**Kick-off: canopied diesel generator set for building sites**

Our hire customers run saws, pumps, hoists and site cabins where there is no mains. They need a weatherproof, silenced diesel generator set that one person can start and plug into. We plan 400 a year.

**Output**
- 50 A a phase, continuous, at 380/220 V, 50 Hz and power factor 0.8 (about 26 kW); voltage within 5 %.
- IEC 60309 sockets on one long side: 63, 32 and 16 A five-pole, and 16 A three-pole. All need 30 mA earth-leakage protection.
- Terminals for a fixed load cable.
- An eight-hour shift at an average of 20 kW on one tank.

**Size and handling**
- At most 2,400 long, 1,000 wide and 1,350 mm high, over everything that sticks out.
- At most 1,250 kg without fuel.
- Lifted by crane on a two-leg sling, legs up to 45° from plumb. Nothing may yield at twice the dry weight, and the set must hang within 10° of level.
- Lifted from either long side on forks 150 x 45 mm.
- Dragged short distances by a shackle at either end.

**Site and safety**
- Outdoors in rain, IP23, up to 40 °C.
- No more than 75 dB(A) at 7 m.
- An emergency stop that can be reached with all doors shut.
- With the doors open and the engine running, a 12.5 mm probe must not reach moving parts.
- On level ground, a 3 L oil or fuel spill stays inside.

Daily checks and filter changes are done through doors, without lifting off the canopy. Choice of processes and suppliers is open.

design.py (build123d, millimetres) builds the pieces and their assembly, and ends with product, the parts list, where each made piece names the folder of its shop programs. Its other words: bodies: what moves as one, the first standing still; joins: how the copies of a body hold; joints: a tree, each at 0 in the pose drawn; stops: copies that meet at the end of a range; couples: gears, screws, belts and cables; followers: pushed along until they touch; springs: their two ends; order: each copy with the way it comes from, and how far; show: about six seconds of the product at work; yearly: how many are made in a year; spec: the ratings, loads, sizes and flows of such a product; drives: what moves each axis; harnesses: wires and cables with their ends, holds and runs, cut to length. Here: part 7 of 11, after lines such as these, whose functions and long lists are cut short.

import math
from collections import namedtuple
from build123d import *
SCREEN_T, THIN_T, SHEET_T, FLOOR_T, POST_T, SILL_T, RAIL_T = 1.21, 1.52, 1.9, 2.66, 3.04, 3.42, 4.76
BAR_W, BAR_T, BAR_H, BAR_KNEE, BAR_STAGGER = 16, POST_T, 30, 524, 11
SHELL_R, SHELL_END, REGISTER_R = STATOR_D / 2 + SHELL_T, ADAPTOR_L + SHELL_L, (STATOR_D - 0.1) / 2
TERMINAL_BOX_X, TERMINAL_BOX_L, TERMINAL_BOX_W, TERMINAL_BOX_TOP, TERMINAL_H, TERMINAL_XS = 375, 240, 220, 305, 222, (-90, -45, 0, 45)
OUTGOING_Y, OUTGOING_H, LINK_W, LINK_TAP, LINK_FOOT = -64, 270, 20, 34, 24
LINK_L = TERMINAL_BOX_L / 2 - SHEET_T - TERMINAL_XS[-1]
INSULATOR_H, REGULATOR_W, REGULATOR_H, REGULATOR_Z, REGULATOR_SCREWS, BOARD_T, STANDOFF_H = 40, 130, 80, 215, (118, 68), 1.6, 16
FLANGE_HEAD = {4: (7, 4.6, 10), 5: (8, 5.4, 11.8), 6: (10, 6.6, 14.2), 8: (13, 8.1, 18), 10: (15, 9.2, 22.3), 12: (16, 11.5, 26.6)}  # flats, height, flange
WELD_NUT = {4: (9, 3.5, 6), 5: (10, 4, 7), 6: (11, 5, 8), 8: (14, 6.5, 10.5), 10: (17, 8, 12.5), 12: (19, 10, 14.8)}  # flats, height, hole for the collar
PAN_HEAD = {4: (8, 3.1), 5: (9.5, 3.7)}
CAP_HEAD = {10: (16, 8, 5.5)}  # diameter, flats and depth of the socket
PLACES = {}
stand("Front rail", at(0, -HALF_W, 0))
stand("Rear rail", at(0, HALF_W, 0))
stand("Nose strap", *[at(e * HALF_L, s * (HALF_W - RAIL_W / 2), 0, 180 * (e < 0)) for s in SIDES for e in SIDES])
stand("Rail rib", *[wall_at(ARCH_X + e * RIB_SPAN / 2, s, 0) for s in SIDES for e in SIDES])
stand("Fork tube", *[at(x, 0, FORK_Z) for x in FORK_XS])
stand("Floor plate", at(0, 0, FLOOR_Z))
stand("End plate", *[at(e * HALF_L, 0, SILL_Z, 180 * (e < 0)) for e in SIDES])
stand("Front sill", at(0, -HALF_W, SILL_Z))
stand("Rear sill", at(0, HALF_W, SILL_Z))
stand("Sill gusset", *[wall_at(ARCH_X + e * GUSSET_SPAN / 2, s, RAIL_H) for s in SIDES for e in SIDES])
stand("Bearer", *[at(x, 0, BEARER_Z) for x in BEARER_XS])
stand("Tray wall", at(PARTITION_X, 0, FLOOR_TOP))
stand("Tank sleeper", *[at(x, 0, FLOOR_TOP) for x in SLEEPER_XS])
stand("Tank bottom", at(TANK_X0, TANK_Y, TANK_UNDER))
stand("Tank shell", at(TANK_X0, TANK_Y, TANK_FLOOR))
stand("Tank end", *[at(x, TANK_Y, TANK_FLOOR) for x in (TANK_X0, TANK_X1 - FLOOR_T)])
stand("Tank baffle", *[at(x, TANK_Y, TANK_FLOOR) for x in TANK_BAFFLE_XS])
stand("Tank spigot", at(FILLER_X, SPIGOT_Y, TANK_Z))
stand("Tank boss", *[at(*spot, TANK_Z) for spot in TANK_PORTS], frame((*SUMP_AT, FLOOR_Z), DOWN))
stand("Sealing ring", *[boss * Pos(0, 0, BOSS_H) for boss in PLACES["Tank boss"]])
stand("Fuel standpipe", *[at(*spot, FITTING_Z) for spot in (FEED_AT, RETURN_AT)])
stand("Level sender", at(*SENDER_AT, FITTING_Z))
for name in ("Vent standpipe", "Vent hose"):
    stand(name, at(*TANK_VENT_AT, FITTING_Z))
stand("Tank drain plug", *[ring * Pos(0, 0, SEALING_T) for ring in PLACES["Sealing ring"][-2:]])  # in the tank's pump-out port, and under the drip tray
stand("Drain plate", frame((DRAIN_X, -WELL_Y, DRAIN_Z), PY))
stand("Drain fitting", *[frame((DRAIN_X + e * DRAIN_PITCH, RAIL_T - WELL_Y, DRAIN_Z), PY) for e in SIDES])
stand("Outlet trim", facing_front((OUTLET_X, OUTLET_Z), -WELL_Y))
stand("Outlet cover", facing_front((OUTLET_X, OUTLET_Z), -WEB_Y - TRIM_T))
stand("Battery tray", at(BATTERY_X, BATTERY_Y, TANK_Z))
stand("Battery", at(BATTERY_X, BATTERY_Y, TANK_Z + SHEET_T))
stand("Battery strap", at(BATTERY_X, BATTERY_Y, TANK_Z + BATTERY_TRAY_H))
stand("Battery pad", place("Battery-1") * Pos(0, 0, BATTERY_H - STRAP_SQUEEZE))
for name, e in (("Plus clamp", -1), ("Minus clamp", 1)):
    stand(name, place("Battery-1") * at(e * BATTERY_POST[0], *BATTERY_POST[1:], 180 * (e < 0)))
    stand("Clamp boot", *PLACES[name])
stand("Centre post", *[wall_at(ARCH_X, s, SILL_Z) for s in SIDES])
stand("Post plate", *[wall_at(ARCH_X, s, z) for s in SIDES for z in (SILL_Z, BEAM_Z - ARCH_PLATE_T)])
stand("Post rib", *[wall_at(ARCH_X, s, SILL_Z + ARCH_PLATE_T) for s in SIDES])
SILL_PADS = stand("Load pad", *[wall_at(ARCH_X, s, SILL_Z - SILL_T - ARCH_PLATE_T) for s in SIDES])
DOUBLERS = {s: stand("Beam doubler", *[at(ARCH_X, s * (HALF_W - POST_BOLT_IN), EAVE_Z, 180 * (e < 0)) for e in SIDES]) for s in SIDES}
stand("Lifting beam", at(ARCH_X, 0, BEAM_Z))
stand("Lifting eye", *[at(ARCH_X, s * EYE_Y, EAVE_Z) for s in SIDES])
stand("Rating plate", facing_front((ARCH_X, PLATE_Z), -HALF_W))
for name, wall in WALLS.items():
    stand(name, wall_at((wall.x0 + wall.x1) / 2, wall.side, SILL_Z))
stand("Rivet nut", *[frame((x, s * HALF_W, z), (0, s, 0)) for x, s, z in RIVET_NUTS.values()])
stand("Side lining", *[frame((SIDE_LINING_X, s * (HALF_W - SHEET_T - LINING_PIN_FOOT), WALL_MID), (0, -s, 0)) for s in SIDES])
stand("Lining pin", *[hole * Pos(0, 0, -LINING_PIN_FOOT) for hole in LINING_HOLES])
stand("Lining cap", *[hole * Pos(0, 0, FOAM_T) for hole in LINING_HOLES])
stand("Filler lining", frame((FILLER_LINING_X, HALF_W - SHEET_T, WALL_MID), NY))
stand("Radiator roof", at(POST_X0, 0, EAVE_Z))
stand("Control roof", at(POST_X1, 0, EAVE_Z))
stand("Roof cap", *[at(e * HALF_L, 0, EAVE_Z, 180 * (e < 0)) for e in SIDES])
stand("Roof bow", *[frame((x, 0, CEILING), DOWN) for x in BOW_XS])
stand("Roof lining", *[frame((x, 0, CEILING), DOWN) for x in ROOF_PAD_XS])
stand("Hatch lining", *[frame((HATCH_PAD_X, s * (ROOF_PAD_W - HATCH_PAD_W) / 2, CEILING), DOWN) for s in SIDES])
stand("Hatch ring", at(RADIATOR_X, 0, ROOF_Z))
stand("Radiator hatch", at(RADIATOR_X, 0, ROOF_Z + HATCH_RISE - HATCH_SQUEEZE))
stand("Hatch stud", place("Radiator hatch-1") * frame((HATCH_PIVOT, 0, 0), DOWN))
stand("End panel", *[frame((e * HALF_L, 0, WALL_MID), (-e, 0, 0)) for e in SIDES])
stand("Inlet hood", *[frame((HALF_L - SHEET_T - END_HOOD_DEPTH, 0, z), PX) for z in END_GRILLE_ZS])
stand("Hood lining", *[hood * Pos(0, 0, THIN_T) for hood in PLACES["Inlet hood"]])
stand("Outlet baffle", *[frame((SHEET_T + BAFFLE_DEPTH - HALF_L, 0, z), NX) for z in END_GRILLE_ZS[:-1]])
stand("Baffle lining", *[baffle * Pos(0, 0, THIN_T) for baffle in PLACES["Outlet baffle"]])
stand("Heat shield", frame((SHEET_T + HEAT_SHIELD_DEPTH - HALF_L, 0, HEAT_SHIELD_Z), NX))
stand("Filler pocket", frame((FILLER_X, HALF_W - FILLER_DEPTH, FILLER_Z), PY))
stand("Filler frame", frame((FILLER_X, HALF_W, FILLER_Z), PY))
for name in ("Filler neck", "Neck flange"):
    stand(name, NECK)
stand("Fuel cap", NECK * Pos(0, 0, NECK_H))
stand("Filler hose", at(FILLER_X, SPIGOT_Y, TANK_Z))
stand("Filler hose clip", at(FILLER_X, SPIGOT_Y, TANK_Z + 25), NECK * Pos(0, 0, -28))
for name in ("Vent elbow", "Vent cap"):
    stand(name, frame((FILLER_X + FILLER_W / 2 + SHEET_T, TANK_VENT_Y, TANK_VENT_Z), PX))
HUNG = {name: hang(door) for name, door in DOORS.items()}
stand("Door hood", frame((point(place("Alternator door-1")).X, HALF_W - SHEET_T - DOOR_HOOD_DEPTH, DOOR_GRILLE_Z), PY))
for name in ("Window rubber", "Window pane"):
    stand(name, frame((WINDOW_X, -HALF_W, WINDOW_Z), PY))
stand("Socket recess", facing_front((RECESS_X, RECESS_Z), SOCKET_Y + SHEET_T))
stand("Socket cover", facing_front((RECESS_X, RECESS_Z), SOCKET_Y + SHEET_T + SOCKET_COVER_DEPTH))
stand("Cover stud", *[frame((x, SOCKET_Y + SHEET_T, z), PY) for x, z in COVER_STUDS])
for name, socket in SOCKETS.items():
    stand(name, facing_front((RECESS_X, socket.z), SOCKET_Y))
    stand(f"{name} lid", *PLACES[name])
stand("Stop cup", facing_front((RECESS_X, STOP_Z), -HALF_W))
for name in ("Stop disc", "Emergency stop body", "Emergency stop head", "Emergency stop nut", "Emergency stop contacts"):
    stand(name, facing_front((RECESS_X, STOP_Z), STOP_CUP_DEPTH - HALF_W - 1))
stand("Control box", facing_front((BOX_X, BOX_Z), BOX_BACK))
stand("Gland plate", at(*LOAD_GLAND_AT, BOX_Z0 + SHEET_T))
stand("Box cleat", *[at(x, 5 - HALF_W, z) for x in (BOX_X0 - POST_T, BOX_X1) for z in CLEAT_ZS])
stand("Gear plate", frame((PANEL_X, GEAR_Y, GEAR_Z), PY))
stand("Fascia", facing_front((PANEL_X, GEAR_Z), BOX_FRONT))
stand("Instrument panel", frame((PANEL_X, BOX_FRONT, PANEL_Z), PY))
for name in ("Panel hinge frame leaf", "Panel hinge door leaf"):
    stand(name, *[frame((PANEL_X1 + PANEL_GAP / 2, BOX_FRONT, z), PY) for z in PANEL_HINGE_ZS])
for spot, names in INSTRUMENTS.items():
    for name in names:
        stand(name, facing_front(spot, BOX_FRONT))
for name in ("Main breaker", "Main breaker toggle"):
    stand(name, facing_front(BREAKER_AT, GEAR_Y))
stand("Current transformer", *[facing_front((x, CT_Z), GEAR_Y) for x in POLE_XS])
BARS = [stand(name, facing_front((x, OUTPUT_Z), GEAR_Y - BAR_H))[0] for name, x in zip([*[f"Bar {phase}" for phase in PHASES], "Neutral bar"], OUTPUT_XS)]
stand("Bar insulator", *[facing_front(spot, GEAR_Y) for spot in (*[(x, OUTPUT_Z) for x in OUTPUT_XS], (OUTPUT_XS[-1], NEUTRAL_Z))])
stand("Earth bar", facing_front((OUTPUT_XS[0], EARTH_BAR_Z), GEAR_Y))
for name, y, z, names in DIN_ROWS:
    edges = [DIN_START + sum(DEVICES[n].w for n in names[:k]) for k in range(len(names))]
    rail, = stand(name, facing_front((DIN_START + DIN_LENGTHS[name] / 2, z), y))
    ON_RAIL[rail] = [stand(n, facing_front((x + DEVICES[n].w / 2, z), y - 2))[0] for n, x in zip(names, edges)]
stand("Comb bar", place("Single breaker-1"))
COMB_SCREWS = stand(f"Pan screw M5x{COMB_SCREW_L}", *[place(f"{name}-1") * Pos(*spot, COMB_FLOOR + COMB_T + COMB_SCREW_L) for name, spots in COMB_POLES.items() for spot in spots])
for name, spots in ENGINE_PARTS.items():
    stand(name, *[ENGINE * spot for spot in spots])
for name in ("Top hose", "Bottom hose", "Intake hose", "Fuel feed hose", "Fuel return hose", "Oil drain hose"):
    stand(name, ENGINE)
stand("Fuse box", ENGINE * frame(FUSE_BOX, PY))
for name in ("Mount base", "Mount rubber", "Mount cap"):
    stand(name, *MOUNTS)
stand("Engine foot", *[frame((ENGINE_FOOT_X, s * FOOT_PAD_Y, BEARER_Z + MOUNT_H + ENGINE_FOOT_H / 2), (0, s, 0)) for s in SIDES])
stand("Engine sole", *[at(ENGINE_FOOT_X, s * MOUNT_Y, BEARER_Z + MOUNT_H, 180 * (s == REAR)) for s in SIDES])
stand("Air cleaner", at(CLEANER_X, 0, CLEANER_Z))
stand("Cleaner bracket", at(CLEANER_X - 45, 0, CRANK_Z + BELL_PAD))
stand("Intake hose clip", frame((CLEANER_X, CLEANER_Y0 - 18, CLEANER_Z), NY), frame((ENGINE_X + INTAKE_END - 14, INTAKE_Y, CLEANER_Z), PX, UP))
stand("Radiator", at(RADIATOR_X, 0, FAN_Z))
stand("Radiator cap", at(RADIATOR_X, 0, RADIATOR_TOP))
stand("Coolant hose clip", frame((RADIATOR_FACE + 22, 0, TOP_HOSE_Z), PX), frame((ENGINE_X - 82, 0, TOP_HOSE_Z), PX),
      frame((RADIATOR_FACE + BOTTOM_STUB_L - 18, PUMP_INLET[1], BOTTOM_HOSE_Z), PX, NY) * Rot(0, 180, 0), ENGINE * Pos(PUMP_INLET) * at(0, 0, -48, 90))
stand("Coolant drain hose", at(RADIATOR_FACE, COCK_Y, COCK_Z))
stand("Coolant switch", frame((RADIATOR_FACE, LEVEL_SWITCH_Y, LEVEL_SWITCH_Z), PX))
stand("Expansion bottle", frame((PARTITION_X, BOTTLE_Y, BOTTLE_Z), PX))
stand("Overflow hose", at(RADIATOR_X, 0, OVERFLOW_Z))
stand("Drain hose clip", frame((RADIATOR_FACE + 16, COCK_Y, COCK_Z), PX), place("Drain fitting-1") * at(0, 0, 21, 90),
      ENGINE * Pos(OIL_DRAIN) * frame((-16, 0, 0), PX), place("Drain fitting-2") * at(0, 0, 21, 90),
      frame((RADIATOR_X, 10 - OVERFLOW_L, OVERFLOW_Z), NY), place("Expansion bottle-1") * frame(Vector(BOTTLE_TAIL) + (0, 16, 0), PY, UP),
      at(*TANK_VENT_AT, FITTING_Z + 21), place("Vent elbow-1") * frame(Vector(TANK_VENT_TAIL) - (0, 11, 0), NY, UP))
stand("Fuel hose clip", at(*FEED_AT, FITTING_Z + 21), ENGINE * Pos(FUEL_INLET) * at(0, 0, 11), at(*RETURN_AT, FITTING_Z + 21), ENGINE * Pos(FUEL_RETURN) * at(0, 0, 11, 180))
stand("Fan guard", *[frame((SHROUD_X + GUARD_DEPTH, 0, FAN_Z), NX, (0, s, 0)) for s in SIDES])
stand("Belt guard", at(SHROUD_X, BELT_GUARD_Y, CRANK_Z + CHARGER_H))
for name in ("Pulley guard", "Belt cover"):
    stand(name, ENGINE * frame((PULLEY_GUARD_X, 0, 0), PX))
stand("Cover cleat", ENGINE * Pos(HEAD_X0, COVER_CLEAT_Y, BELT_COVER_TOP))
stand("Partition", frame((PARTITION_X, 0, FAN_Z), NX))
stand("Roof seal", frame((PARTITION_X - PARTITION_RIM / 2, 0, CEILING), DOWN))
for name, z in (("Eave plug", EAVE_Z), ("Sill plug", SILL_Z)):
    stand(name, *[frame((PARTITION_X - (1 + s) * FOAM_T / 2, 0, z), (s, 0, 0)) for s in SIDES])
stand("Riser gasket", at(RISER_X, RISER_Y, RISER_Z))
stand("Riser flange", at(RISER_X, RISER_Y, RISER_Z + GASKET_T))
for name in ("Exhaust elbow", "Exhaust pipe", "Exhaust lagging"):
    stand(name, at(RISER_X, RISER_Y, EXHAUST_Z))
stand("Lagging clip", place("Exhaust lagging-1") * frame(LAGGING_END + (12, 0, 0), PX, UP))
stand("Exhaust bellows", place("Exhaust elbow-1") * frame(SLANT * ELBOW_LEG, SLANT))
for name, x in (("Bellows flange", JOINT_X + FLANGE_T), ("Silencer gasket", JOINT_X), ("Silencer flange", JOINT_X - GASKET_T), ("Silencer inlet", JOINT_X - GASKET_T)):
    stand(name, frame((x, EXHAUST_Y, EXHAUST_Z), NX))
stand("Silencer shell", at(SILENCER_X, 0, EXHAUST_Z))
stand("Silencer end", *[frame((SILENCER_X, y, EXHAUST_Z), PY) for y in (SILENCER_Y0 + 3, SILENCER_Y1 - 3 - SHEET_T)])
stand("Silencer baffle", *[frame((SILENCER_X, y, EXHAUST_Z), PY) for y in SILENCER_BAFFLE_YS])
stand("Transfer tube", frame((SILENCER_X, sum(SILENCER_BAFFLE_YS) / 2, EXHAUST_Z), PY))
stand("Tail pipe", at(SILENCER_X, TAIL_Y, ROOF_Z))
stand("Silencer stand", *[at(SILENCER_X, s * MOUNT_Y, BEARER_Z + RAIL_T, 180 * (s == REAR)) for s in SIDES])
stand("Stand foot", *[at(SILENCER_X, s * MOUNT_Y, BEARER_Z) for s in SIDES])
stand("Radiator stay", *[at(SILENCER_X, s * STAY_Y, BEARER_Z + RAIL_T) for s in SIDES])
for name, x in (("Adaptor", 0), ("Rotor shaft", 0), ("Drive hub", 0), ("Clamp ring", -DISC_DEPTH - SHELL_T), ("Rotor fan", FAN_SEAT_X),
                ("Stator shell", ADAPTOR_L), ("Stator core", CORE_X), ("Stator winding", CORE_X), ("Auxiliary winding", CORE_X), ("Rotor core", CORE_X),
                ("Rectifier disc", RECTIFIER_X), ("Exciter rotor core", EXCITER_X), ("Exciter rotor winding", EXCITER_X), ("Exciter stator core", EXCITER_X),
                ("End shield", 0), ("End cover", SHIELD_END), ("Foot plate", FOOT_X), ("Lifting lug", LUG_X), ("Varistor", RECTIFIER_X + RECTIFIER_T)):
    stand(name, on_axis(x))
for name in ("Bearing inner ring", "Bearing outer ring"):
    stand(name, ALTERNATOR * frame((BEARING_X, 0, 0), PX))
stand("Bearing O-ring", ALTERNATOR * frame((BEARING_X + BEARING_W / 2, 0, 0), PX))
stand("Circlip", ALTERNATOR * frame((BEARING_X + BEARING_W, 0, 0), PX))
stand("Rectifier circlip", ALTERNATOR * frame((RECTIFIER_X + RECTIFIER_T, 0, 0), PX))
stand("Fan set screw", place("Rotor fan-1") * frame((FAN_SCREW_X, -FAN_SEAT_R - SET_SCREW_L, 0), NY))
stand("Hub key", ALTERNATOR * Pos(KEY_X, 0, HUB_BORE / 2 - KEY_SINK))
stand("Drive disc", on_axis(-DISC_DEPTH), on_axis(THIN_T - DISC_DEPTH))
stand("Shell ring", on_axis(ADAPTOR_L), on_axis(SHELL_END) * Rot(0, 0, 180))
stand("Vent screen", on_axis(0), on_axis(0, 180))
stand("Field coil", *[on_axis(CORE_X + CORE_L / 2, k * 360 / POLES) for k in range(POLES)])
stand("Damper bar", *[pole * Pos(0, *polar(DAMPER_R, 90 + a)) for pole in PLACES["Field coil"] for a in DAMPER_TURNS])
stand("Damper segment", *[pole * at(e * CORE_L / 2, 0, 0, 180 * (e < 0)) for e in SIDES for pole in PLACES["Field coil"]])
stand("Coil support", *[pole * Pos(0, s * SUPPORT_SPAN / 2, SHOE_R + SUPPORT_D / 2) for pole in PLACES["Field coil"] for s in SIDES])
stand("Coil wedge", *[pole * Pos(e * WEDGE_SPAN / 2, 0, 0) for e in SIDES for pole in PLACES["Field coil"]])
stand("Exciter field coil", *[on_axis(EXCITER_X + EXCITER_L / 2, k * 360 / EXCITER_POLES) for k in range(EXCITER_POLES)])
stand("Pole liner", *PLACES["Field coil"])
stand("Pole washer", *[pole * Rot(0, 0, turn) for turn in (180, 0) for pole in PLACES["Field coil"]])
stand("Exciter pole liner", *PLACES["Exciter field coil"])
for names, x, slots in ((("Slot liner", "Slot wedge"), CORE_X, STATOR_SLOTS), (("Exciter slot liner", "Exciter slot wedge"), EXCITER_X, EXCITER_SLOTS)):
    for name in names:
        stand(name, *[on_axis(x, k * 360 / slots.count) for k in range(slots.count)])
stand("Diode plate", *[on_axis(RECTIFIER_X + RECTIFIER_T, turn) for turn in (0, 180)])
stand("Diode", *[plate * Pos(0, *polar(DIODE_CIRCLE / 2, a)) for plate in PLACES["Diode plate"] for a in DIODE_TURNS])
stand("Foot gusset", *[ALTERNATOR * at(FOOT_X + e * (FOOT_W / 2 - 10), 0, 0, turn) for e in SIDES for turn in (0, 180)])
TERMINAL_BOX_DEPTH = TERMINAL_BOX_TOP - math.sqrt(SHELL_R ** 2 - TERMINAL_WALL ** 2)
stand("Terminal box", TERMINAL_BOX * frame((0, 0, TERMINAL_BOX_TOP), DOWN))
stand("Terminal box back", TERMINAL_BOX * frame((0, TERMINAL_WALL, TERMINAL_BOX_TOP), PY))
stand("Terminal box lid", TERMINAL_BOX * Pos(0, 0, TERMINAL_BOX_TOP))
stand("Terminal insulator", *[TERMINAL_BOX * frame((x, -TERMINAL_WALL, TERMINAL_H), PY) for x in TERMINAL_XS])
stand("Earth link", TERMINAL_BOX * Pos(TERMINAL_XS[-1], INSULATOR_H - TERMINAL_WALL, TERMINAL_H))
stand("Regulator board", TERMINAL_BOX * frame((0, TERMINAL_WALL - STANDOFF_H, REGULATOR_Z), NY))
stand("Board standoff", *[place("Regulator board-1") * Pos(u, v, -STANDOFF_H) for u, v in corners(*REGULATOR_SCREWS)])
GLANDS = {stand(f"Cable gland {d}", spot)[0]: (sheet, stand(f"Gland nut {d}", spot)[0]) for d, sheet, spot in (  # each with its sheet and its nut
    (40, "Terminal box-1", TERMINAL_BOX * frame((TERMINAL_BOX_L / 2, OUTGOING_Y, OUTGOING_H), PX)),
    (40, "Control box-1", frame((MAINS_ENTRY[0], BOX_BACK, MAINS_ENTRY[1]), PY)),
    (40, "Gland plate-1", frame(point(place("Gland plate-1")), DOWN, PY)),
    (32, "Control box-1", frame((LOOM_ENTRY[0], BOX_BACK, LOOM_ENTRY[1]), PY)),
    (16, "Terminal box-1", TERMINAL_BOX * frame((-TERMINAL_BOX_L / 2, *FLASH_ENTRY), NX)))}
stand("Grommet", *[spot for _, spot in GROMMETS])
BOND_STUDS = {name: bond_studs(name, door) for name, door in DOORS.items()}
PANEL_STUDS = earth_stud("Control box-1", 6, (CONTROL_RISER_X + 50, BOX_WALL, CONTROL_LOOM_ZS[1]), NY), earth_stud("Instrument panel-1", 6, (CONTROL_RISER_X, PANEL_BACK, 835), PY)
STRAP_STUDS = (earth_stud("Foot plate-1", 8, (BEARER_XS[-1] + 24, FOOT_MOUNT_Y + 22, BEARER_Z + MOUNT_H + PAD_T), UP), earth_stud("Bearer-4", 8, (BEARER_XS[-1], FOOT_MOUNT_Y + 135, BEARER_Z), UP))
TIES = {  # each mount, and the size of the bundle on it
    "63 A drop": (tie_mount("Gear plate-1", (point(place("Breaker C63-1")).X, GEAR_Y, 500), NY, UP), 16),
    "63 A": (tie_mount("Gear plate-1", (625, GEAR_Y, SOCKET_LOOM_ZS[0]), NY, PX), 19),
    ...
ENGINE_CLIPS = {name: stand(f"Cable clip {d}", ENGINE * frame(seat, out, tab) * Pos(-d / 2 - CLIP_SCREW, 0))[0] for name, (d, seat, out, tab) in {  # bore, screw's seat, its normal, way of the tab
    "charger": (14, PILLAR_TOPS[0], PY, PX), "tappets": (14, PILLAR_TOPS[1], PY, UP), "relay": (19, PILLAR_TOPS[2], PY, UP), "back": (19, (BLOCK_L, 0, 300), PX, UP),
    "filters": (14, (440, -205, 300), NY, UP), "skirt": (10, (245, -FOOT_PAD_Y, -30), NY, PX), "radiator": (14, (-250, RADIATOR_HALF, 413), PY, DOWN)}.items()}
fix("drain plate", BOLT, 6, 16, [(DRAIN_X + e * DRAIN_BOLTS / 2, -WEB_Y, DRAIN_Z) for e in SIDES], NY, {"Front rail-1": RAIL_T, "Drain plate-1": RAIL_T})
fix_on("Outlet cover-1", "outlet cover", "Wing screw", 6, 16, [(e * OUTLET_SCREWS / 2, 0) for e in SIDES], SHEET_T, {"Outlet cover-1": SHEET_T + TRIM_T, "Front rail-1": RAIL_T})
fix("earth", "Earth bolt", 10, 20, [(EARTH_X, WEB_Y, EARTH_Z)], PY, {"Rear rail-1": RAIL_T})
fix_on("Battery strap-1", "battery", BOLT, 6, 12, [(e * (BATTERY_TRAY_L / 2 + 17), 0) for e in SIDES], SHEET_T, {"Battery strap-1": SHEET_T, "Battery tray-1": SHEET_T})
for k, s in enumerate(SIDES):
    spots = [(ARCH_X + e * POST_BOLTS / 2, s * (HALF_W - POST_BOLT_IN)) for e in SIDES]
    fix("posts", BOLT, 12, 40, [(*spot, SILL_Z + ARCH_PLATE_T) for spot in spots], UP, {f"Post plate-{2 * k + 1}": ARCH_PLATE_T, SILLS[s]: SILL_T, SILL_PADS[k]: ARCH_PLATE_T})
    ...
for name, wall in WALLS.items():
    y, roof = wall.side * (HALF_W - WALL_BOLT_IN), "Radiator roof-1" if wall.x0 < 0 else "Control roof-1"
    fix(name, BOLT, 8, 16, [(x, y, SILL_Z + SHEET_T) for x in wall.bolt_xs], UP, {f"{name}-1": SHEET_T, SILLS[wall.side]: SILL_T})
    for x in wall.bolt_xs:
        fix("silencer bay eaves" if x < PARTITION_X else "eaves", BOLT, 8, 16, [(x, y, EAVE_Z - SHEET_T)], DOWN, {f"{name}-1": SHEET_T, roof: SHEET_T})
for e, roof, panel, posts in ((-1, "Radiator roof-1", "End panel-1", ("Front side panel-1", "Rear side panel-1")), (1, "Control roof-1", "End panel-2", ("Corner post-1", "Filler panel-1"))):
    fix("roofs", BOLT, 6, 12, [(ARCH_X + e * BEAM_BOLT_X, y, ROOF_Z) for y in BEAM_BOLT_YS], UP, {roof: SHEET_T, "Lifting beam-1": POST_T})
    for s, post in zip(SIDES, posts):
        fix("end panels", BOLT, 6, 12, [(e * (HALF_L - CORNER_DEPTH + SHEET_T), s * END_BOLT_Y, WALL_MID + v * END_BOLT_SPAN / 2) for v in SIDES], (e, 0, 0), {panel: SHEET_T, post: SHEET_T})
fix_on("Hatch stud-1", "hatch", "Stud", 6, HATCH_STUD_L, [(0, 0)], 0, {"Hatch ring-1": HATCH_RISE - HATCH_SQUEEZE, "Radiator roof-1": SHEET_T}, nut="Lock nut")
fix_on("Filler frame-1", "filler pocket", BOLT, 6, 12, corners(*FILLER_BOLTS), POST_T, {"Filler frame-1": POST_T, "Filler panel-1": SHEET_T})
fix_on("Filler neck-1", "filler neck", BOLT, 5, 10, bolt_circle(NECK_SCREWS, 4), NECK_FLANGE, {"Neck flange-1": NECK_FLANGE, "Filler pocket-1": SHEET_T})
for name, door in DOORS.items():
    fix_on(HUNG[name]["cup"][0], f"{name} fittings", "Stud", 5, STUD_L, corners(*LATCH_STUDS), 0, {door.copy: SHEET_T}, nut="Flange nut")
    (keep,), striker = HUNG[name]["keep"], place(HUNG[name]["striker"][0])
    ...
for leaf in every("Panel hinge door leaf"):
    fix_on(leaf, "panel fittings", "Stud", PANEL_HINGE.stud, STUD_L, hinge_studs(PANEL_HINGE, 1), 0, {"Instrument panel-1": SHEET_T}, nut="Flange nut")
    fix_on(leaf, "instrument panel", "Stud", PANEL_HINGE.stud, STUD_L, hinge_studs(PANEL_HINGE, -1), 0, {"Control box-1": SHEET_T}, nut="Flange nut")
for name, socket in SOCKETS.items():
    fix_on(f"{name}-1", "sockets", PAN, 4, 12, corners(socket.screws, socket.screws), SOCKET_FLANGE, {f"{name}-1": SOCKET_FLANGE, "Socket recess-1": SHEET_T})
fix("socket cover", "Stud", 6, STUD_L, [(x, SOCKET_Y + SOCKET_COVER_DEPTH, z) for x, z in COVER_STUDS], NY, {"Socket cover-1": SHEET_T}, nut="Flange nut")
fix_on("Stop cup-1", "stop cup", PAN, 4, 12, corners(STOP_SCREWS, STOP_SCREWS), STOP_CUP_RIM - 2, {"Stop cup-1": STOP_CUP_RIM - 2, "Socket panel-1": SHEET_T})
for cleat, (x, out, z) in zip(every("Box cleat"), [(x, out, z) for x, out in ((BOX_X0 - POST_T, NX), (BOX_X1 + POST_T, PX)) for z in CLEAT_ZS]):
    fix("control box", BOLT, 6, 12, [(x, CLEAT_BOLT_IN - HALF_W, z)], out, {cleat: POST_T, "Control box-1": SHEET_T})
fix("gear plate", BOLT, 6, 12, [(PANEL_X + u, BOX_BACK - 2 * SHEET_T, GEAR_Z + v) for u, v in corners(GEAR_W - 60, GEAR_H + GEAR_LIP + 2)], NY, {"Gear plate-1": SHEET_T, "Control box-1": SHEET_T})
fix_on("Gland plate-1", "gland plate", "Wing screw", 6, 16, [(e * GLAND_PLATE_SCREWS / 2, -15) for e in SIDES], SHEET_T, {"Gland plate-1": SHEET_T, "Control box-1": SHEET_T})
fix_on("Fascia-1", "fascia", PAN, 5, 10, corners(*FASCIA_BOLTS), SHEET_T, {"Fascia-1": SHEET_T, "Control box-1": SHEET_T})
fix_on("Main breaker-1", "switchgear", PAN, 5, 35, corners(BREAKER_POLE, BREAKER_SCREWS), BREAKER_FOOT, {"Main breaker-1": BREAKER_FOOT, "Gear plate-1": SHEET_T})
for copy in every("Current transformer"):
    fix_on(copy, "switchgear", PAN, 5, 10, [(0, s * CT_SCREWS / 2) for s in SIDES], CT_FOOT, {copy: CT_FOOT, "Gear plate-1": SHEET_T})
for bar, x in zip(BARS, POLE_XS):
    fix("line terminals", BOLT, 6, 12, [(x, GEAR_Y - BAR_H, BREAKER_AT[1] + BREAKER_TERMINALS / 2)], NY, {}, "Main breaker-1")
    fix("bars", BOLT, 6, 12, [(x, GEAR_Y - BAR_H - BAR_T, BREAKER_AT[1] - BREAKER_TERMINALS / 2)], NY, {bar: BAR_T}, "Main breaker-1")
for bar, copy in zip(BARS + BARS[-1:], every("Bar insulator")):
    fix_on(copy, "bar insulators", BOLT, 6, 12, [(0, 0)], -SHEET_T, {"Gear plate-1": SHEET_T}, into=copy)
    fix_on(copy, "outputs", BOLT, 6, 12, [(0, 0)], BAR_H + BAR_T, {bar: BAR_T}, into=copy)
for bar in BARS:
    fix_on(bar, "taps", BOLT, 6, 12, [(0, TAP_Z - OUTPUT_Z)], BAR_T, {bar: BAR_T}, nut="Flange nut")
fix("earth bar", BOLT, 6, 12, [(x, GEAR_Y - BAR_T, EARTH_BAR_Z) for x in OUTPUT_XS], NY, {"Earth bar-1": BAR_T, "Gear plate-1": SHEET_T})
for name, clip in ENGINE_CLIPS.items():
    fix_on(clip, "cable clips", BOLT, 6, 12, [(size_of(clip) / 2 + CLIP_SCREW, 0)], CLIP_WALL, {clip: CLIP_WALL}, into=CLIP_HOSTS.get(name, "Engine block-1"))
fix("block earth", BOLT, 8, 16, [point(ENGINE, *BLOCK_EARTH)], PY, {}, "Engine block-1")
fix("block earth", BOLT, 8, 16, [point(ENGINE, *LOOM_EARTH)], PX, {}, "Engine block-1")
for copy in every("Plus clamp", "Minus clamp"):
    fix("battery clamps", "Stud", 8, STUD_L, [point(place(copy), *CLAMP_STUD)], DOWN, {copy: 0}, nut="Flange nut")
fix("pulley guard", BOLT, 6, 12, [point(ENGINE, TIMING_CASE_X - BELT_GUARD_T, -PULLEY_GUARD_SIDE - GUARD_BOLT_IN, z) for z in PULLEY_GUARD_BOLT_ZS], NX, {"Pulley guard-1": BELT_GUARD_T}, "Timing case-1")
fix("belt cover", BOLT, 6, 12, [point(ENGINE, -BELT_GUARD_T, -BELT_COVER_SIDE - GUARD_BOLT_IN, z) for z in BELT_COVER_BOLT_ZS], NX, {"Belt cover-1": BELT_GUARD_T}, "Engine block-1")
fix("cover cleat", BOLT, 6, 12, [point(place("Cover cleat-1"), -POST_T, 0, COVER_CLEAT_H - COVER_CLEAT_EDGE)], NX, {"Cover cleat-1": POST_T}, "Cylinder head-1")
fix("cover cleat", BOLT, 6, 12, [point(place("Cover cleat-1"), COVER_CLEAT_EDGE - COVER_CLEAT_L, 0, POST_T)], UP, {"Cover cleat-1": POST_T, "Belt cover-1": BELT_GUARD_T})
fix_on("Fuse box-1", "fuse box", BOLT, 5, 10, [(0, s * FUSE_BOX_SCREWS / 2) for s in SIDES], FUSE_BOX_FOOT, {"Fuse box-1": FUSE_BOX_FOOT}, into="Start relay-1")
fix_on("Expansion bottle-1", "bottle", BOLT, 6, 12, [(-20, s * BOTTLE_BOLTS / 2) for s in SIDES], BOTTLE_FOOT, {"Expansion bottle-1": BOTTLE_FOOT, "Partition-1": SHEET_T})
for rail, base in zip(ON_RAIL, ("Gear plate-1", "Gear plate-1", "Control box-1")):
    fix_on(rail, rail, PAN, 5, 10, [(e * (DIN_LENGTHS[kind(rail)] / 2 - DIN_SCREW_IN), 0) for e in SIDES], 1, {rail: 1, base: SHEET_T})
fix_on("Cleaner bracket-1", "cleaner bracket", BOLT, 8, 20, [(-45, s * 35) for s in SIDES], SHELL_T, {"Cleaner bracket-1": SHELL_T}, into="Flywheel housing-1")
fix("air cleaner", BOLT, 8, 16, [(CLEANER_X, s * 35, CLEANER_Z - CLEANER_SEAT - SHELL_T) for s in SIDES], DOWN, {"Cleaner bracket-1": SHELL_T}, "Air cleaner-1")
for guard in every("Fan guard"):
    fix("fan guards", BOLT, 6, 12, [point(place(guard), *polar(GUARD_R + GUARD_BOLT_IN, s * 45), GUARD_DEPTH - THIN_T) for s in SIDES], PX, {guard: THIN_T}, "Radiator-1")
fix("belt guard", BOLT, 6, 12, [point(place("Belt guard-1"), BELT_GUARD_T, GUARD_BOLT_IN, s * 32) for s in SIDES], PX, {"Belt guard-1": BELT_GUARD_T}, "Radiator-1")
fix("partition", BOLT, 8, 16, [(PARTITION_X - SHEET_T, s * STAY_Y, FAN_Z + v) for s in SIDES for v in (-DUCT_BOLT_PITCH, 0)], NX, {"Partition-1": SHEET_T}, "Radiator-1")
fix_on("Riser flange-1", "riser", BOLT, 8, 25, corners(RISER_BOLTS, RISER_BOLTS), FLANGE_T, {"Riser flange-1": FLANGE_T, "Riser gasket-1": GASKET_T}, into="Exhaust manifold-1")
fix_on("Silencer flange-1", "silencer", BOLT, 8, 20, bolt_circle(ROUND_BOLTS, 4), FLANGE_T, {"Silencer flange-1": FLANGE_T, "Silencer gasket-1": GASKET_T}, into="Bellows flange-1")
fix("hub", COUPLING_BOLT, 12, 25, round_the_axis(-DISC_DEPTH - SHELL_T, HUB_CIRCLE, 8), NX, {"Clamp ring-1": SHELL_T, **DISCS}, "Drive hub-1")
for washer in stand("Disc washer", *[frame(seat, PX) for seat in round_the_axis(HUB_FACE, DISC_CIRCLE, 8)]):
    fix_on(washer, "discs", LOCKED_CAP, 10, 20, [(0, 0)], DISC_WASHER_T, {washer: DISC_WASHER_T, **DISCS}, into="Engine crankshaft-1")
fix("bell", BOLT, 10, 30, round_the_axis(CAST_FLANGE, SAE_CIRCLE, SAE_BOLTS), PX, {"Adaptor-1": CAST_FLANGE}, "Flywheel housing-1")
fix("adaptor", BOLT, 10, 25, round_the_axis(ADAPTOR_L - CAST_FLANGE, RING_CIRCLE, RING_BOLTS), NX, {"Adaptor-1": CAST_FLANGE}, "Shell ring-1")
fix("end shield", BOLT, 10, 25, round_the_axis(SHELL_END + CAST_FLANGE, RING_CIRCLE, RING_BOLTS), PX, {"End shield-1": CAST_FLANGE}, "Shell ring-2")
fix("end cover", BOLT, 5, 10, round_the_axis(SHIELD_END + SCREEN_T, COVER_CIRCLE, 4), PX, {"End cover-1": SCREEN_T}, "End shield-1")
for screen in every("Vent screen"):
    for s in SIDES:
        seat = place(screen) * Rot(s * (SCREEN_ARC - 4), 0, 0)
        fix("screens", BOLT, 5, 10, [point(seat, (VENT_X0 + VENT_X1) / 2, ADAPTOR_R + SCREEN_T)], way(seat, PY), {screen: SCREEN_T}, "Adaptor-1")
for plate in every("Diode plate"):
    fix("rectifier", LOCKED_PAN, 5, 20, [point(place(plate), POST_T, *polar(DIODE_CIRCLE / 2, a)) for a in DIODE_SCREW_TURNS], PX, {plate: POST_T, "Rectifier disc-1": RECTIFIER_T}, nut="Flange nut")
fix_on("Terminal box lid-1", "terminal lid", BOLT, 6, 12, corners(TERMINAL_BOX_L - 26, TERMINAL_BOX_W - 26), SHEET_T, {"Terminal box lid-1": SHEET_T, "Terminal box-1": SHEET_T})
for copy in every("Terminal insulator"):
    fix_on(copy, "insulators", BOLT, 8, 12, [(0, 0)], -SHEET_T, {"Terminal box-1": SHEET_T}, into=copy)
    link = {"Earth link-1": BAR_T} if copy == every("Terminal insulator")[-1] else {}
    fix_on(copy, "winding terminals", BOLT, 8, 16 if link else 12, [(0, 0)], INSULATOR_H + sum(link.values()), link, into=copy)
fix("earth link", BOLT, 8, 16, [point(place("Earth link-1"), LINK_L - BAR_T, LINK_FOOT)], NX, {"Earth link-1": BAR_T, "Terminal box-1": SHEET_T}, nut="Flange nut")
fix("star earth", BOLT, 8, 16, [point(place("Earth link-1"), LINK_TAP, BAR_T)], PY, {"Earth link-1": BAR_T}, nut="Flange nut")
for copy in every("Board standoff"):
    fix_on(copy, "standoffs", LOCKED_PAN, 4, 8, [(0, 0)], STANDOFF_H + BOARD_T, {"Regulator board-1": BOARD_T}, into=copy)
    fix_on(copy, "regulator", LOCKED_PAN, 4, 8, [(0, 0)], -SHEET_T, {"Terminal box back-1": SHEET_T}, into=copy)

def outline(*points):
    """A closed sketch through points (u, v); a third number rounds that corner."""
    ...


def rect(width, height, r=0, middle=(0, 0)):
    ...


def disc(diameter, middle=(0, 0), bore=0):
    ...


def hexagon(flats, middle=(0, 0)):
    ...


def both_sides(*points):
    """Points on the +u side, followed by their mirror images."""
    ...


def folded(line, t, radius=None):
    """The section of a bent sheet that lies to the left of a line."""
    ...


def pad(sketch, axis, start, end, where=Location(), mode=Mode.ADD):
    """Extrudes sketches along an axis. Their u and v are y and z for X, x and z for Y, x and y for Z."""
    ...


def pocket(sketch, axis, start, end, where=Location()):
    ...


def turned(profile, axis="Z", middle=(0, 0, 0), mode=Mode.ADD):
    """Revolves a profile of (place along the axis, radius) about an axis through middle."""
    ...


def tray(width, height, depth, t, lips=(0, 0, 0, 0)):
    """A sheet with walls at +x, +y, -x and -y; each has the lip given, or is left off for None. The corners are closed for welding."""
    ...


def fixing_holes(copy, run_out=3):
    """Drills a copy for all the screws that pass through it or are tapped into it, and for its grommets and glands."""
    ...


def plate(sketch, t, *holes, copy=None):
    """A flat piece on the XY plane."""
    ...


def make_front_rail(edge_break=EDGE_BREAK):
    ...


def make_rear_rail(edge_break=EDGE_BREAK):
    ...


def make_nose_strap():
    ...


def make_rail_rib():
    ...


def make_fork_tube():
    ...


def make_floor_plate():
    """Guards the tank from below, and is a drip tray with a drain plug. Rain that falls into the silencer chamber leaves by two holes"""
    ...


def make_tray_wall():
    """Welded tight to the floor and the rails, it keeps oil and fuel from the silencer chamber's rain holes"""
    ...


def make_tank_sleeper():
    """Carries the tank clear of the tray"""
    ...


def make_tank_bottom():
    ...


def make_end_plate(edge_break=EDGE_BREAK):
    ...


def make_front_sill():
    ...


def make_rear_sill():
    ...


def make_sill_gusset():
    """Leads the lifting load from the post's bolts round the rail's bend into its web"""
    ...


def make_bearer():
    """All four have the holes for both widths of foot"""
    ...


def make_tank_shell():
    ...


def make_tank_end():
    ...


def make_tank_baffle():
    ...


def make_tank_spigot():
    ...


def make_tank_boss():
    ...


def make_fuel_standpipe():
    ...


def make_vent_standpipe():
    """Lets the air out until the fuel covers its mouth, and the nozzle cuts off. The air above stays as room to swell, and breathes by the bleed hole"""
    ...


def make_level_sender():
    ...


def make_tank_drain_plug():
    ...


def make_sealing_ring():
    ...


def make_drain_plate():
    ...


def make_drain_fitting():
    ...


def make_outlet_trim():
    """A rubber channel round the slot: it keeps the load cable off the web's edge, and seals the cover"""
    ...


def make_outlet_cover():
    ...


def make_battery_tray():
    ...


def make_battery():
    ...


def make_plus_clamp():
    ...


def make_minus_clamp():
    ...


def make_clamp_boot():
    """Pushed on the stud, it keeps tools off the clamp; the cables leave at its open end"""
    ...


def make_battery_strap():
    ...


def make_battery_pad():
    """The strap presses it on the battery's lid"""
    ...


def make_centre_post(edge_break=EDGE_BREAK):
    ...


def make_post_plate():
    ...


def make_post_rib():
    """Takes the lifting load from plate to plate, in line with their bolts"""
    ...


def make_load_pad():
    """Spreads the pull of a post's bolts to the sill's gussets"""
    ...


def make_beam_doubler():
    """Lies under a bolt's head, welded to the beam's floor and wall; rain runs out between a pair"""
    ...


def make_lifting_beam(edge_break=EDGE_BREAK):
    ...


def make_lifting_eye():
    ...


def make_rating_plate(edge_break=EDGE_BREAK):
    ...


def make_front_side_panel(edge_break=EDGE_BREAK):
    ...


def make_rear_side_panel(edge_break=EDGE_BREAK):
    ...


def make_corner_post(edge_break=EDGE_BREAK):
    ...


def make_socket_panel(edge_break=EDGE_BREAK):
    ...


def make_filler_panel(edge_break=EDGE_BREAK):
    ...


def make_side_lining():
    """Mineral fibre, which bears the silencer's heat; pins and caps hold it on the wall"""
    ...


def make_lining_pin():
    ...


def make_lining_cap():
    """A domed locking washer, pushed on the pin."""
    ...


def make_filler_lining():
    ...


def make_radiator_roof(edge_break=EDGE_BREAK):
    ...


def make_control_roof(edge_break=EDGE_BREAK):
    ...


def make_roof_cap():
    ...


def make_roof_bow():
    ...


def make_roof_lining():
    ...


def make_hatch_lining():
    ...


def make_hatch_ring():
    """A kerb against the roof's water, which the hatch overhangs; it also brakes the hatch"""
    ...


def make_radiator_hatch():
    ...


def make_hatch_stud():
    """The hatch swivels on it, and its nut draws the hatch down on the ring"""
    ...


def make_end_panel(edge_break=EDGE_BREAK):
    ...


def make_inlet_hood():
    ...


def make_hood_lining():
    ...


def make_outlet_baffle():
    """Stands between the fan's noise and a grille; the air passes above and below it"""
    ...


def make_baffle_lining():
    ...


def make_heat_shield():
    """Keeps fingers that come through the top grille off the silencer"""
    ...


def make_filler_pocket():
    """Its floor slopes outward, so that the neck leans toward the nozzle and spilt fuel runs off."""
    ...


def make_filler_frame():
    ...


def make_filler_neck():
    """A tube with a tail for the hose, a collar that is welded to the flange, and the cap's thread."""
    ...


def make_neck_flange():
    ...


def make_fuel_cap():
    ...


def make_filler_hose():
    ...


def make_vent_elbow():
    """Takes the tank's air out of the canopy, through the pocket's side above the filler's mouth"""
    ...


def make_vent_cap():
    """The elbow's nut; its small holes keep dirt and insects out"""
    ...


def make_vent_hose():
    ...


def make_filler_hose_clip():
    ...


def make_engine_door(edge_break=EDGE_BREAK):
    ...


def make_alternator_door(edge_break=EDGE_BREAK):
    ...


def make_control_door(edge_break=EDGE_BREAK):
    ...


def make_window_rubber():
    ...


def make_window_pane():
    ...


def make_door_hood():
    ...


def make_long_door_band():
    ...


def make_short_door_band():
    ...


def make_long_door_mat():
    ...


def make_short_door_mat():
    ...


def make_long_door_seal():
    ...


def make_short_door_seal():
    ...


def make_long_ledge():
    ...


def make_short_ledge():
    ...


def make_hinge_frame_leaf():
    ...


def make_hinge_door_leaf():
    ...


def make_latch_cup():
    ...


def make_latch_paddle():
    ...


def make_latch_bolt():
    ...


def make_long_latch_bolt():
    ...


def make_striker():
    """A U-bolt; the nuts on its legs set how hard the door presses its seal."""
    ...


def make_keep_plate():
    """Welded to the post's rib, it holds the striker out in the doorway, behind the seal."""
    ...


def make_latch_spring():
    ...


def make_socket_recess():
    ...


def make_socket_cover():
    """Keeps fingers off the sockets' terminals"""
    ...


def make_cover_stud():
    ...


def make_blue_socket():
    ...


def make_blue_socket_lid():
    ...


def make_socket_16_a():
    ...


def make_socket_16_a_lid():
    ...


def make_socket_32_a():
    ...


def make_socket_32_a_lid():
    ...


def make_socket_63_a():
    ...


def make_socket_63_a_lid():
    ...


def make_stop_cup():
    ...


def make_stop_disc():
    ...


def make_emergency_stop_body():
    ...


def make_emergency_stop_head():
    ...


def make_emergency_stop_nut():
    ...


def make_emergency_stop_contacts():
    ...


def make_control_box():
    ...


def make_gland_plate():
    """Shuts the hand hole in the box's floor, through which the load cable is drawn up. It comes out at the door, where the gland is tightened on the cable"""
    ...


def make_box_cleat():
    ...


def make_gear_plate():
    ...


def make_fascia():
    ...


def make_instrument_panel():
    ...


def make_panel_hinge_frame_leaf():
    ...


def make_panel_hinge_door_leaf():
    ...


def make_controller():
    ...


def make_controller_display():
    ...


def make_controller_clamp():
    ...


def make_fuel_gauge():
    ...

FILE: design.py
def make_terminal_box():
    """A hood that is welded on the shell; z points down."""
    with BuildPart() as box:
        tray(TERMINAL_BOX_L, TERMINAL_BOX_W, TERMINAL_BOX_DEPTH, SHEET_T, (0, 0, 0, None))
        pocket(disc(2 * SHELL_R, (0, TERMINAL_BOX_TOP)), "X", -TERMINAL_BOX_L, TERMINAL_BOX_L)
        pocket(rect(TERMINAL_BOX_L - 36, TERMINAL_BOX_W - 36, 16), "Z", 0, SHEET_T)
        fixing_holes("Terminal box-1")
    return box.part


def make_terminal_box_back():
    """Closes the hood, and carries the regulator."""
    half = TERMINAL_BOX_L / 2 - SHEET_T
    return plate(outline(*both_sides((half, -TERMINAL_BOX_DEPTH), (half, -SHEET_T, SHEET_T))), SHEET_T, copy="Terminal box back-1")


def make_terminal_box_lid():
    return plate(rect(TERMINAL_BOX_L, TERMINAL_BOX_W, 5), SHEET_T, copy="Terminal box lid-1")


def insulator(height, d):
    """A moulded post with a tapped insert at each end."""
    half = [(0.4 * height, 0), (0.4 * height, d / 2), (0, d / 2), (0, 0.375 * height), (0.3 * height, 0.4 * height), (0.35 * height, height / 2)]
    with BuildPart() as post:
        turned(half + [(height - z, r) for z, r in reversed(half)])
    return post.part


def make_terminal_insulator():
    return insulator(INSULATOR_H, 8)


def make_bar_insulator():
    return insulator(BAR_H, 6)


def make_earth_link():
    """Earths the star point on the frame."""
    with BuildPart() as link:
        pad(folded([(-LINK_W / 2, 0), (LINK_L, 0), (LINK_L, LINK_FOOT + LINK_W / 2)], BAR_T), "Z", -LINK_W / 2, LINK_W / 2)
        fixing_holes("Earth link-1")
    return link.part


def make_regulator_board():
    return plate(rect(REGULATOR_W, REGULATOR_H, 3), BOARD_T, copy="Regulator board-1")


def make_board_standoff():
    return plate(hexagon(7), STANDOFF_H, disc(4))


# ================================================================ fasteners
def shank(d, length):
    turned([(0, 0), (0, d / 2), (0.6 - length, d / 2), (-length, d / 2 - 0.6), (-length, 0)])


def flanged_hexagon(d, height):
    flats, _, rim = FLANGE_HEAD[d]
    pad(hexagon(flats), "Z", 0, height)
    pad(disc(rim), "Z", 0, d / 5)


def make_flange_bolt(d, length):
    with BuildPart() as bolt:
        flanged_hexagon(d, FLANGE_HEAD[d][1])
        shank(d, length)
    return bolt.part


def make_flange_nut(d):
    with BuildPart() as nut:
        flanged_hexagon(d, d)
        pocket(disc(d), "Z", 0, d)
    return nut.part


def make_weld_nut(d):
    flats, height, hole = WELD_NUT[d]
    with BuildPart() as nut:
        pad(hexagon(flats), "Z", 0, height)
        pad(disc(hole - 0.1), "Z", -0.6, 0)
        pocket(disc(d), "Z", -0.6, height)
    return nut.part


def make_lock_nut():
    with BuildPart() as nut:
        pad(hexagon(10), "Z", 0, 5.2)
        turned([(5.2, 0), (5.2, 4.7), (7, 4.7, 0.7), (7, 0)])
        pocket(disc(6), "Z", 0, 7)
    return nut.part


def make_pan_screw(d, length):
    head, height = PAN_HEAD[d]
    with BuildPart() as screw:
        turned([(0, 0), (0, head / 2), (height, head / 2, height / 2), (height, 0)])
        pocket([rect(d, 1), rect(1, d)], "Z", height / 2, height)
        shank(d, length)
    return screw.part


def make_cap_screw(d, length):
    head, flats, depth = CAP_HEAD[d]
    with BuildPart() as screw:
        pad(disc(head), "Z", 0, d)
        chamfer(screw.edges().group_by(Axis.Z)[-1], d / 10)
        pocket(hexagon(flats), "Z", d - depth, d)
        shank(d, length)
    return screw.part


def make_wing_screw():
    with BuildPart() as screw:
        turned([(0, 0), (0, 6.5), (8, 5.5), (8, 0)])
        pad(outline(*both_sides((5, 1), (16.5, 8, 4), (16.5, 17, 4), (9, 17, 3), (3, 7))), "Y", -1.6, 1.6)
        shank(6, 16)
    return screw.part


def make_rivet_nut():
    with BuildPart() as nut:
        turned([(1.5, 3.6), (1.5, 6.5), (0, 6.5), (0, 4.5), (-14, 4.5), (-14, 3), (-7.5, 3), (-7.5, 3.6)])
    return nut.part

def copies(piece, shape):
    return [spot * shape for spot in PLACES[piece]]


if __name__ == "__main__":
    assembly = Compound(children=[
        *copies("Front rail", make_front_rail()),  # Front rail
        *copies("Rear rail", make_rear_rail()),  # Rear rail
        *copies("Nose strap", make_nose_strap()),  # Nose strap
        *copies("Rail rib", make_rail_rib()),  # Rail rib
        *copies("Fork tube", make_fork_tube()),  # Fork tube
        *copies("Floor plate", make_floor_plate()),  # Floor plate
        *copies("End plate", make_end_plate()),  # End plate
        *copies("Front sill", make_front_sill()),  # Front sill
        *copies("Rear sill", make_rear_sill()),  # Rear sill
        *copies("Sill gusset", make_sill_gusset()),  # Sill gusset
        *copies("Bearer", make_bearer()),  # Bearer
        *copies("Tray wall", make_tray_wall()),  # Tray wall
        *copies("Tank sleeper", make_tank_sleeper()),  # Tank sleeper
        *copies("Tank bottom", make_tank_bottom()),  # Tank bottom
        *copies("Tank shell", make_tank_shell()),  # Tank shell
        *copies("Tank end", make_tank_end()),  # Tank end
        *copies("Tank baffle", make_tank_baffle()),  # Tank baffle
        *copies("Tank spigot", make_tank_spigot()),  # Tank spigot
        *copies("Tank boss", make_tank_boss()),  # Tank boss
        *copies("Sealing ring", make_sealing_ring()),  # Sealing ring
        *copies("Fuel standpipe", make_fuel_standpipe()),  # Fuel standpipe
        *copies("Level sender", make_level_sender()),  # Level sender
        *copies("Vent standpipe", make_vent_standpipe()),  # Vent standpipe
        *copies("Vent hose", make_vent_hose()),  # Vent hose
        *copies("Tank drain plug", make_tank_drain_plug()),  # Tank drain plug
        *copies("Drain plate", make_drain_plate()),  # Drain plate
        *copies("Drain fitting", make_drain_fitting()),  # Drain fitting
        *copies("Outlet trim", make_outlet_trim()),  # Outlet trim
        *copies("Outlet cover", make_outlet_cover()),  # Outlet cover
        *copies("Battery tray", make_battery_tray()),  # Battery tray
        *copies("Battery", make_battery()),  # Battery
        *copies("Battery strap", make_battery_strap()),  # Battery strap
        *copies("Battery pad", make_battery_pad()),  # Battery pad
        *copies("Plus clamp", make_plus_clamp()),  # Plus clamp
        *copies("Clamp boot", make_clamp_boot()),  # Clamp boot
        *copies("Minus clamp", make_minus_clamp()),  # Minus clamp
        *copies("Centre post", make_centre_post()),  # Centre post
        *copies("Post plate", make_post_plate()),  # Post plate
        *copies("Post rib", make_post_rib()),  # Post rib
        *copies("Load pad", make_load_pad()),  # Load pad
        *copies("Beam doubler", make_beam_doubler()),  # Beam doubler
        *copies("Lifting beam", make_lifting_beam()),  # Lifting beam
        *copies("Lifting eye", make_lifting_eye()),  # Lifting eye
        *copies("Rating plate", make_rating_plate()),  # Rating plate
        *copies("Front side panel", make_front_side_panel()),  # Front side panel
        *copies("Rear side panel", make_rear_side_panel()),  # Rear side panel
        *copies("Socket panel", make_socket_panel()),  # Socket panel
        *copies("Corner post", make_corner_post()),  # Corner post
        *copies("Filler panel", make_filler_panel()),  # Filler panel
        *copies("Rivet nut", make_rivet_nut()),  # Rivet nut
        *copies("Side lining", make_side_lining()),  # Side lining
        *copies("Lining pin", make_lining_pin()),  # Lining pin
        *copies("Lining cap", make_lining_cap()),  # Lining cap
        *copies("Filler lining", make_filler_lining()),  # Filler lining
        *copies("Radiator roof", make_radiator_roof()),  # Radiator roof
        *copies("Control roof", make_control_roof()),  # Control roof
        *copies("Roof cap", make_roof_cap()),  # Roof cap
        *copies("Roof bow", make_roof_bow()),  # Roof bow
        *copies("Roof lining", make_roof_lining()),  # Roof lining
        *copies("Hatch lining", make_hatch_lining()),  # Hatch lining
        *copies("Hatch ring", make_hatch_ring()),  # Hatch ring
        *copies("Radiator hatch", make_radiator_hatch()),  # Radiator hatch
        *copies("Hatch stud", make_hatch_stud()),  # Hatch stud
        *copies("End panel", make_end_panel()),  # End panel
        *copies("Inlet hood", make_inlet_hood()),  # Inlet hood
        *copies("Hood lining", make_hood_lining()),  # Hood lining
        *copies("Outlet baffle", make_outlet_baffle()),  # Outlet baffle
        *copies("Baffle lining", make_baffle_lining()),  # Baffle lining
        *copies("Heat shield", make_heat_shield()),  # Heat shield
        *copies("Filler pocket", make_filler_pocket()),  # Filler pocket
        *copies("Filler frame", make_filler_frame()),  # Filler frame
        *copies("Filler neck", make_filler_neck()),  # Filler neck
        *copies("Neck flange", make_neck_flange()),  # Neck flange
        *copies("Fuel cap", make_fuel_cap()),  # Fuel cap
        *copies("Filler hose", make_filler_hose()),  # Filler hose
        *copies("Filler hose clip", make_filler_hose_clip()),  # Filler hose clip
        *copies("Vent elbow", make_vent_elbow()),  # Vent elbow
        *copies("Vent cap", make_vent_cap()),  # Vent cap
        *copies("Engine door", make_engine_door()),  # Engine door
        *copies("Long door band", make_long_door_band()),  # Long door band
        *copies("Long door mat", make_long_door_mat()),  # Long door mat
        *copies("Long door seal", make_long_door_seal()),  # Long door seal
        *copies("Long ledge", make_long_ledge()),  # Long ledge
        *copies("Hinge frame leaf", make_hinge_frame_leaf()),  # Hinge frame leaf
        *copies("Hinge door leaf", make_hinge_door_leaf()),  # Hinge door leaf
        *copies("Latch cup", make_latch_cup()),  # Latch cup
        *copies("Latch paddle", make_latch_paddle()),  # Latch paddle
        *copies("Latch bolt", make_latch_bolt()),  # Latch bolt
        *copies("Keep plate", make_keep_plate()),  # Keep plate
        *copies("Striker", make_striker()),  # Striker
        *copies("Latch spring", make_latch_spring()),  # Latch spring
        *copies("Alternator door", make_alternator_door()),  # Alternator door
        *copies("Short door band", make_short_door_band()),  # Short door band
        *copies("Short door mat", make_short_door_mat()),  # Short door mat
        *copies("Short door seal", make_short_door_seal()),  # Short door seal
        *copies("Short ledge", make_short_ledge()),  # Short ledge
        *copies("Control door", make_control_door()),  # Control door
        *copies("Long latch bolt", make_long_latch_bolt()),  # Long latch bolt
        *copies("Door hood", make_door_hood()),  # Door hood
        *copies("Window rubber", make_window_rubber()),  # Window rubber
        *copies("Window pane", make_window_pane()),  # Window pane
        *copies("Socket recess", make_socket_recess()),  # Socket recess
        *copies("Socket cover", make_socket_cover()),  # Socket cover
        *copies("Cover stud", make_cover_stud()),  # Cover stud
        *copies("Blue socket", make_blue_socket()),  # Blue socket
        *copies("Blue socket lid", make_blue_socket_lid()),  # Blue socket lid
        *copies("Socket 16 A", make_socket_16_a()),  # Socket 16 A
        *copies("Socket 16 A lid", make_socket_16_a_lid()),  # Socket 16 A lid
        *copies("Socket 32 A", make_socket_32_a()),  # Socket 32 A
        *copies("Socket 32 A lid", make_socket_32_a_lid()),  # Socket 32 A lid
        *copies("Socket 63 A", make_socket_63_a()),  # Socket 63 A
        *copies("Socket 63 A lid", make_socket_63_a_lid()),  # Socket 63 A lid
        *copies("Stop cup", make_stop_cup()),  # Stop cup
        *copies("Stop disc", make_stop_disc()),  # Stop disc
        *copies("Emergency stop body", make_emergency_stop_body()),  # Emergency stop body
        *copies("Emergency stop head", make_emergency_stop_head()),  # Emergency stop head
        *copies("Emergency stop nut", make_emergency_stop_nut()),  # Emergency stop nut
        *copies("Emergency stop contacts", make_emergency_stop_contacts()),  # Emergency stop contacts
        *copies("Control box", make_control_box()),  # Control box
        *copies("Gland plate", make_gland_plate()),  # Gland plate
        *copies("Box cleat", make_box_cleat()),  # Box cleat
        *copies("Gear plate", make_gear_plate()),  # Gear plate
        *copies("Fascia", make_fascia()),  # Fascia
        *copies("Instrument panel", make_instrument_panel()),  # Instrument panel
        *copies("Panel hinge frame leaf", make_panel_hinge_frame_leaf()),  # Panel hinge frame leaf
        *copies("Panel hinge door leaf", make_panel_hinge_door_leaf()),  # Panel hinge door leaf
        *copies("Controller", make_controller()),  # Controller
        *copies("Controller display", make_controller_display()),  # Controller display
        *copies("Controller clamp", make_controller_clamp()),  # Controller clamp
        *copies("Fuel gauge", make_fuel_gauge()),  # Fuel gauge
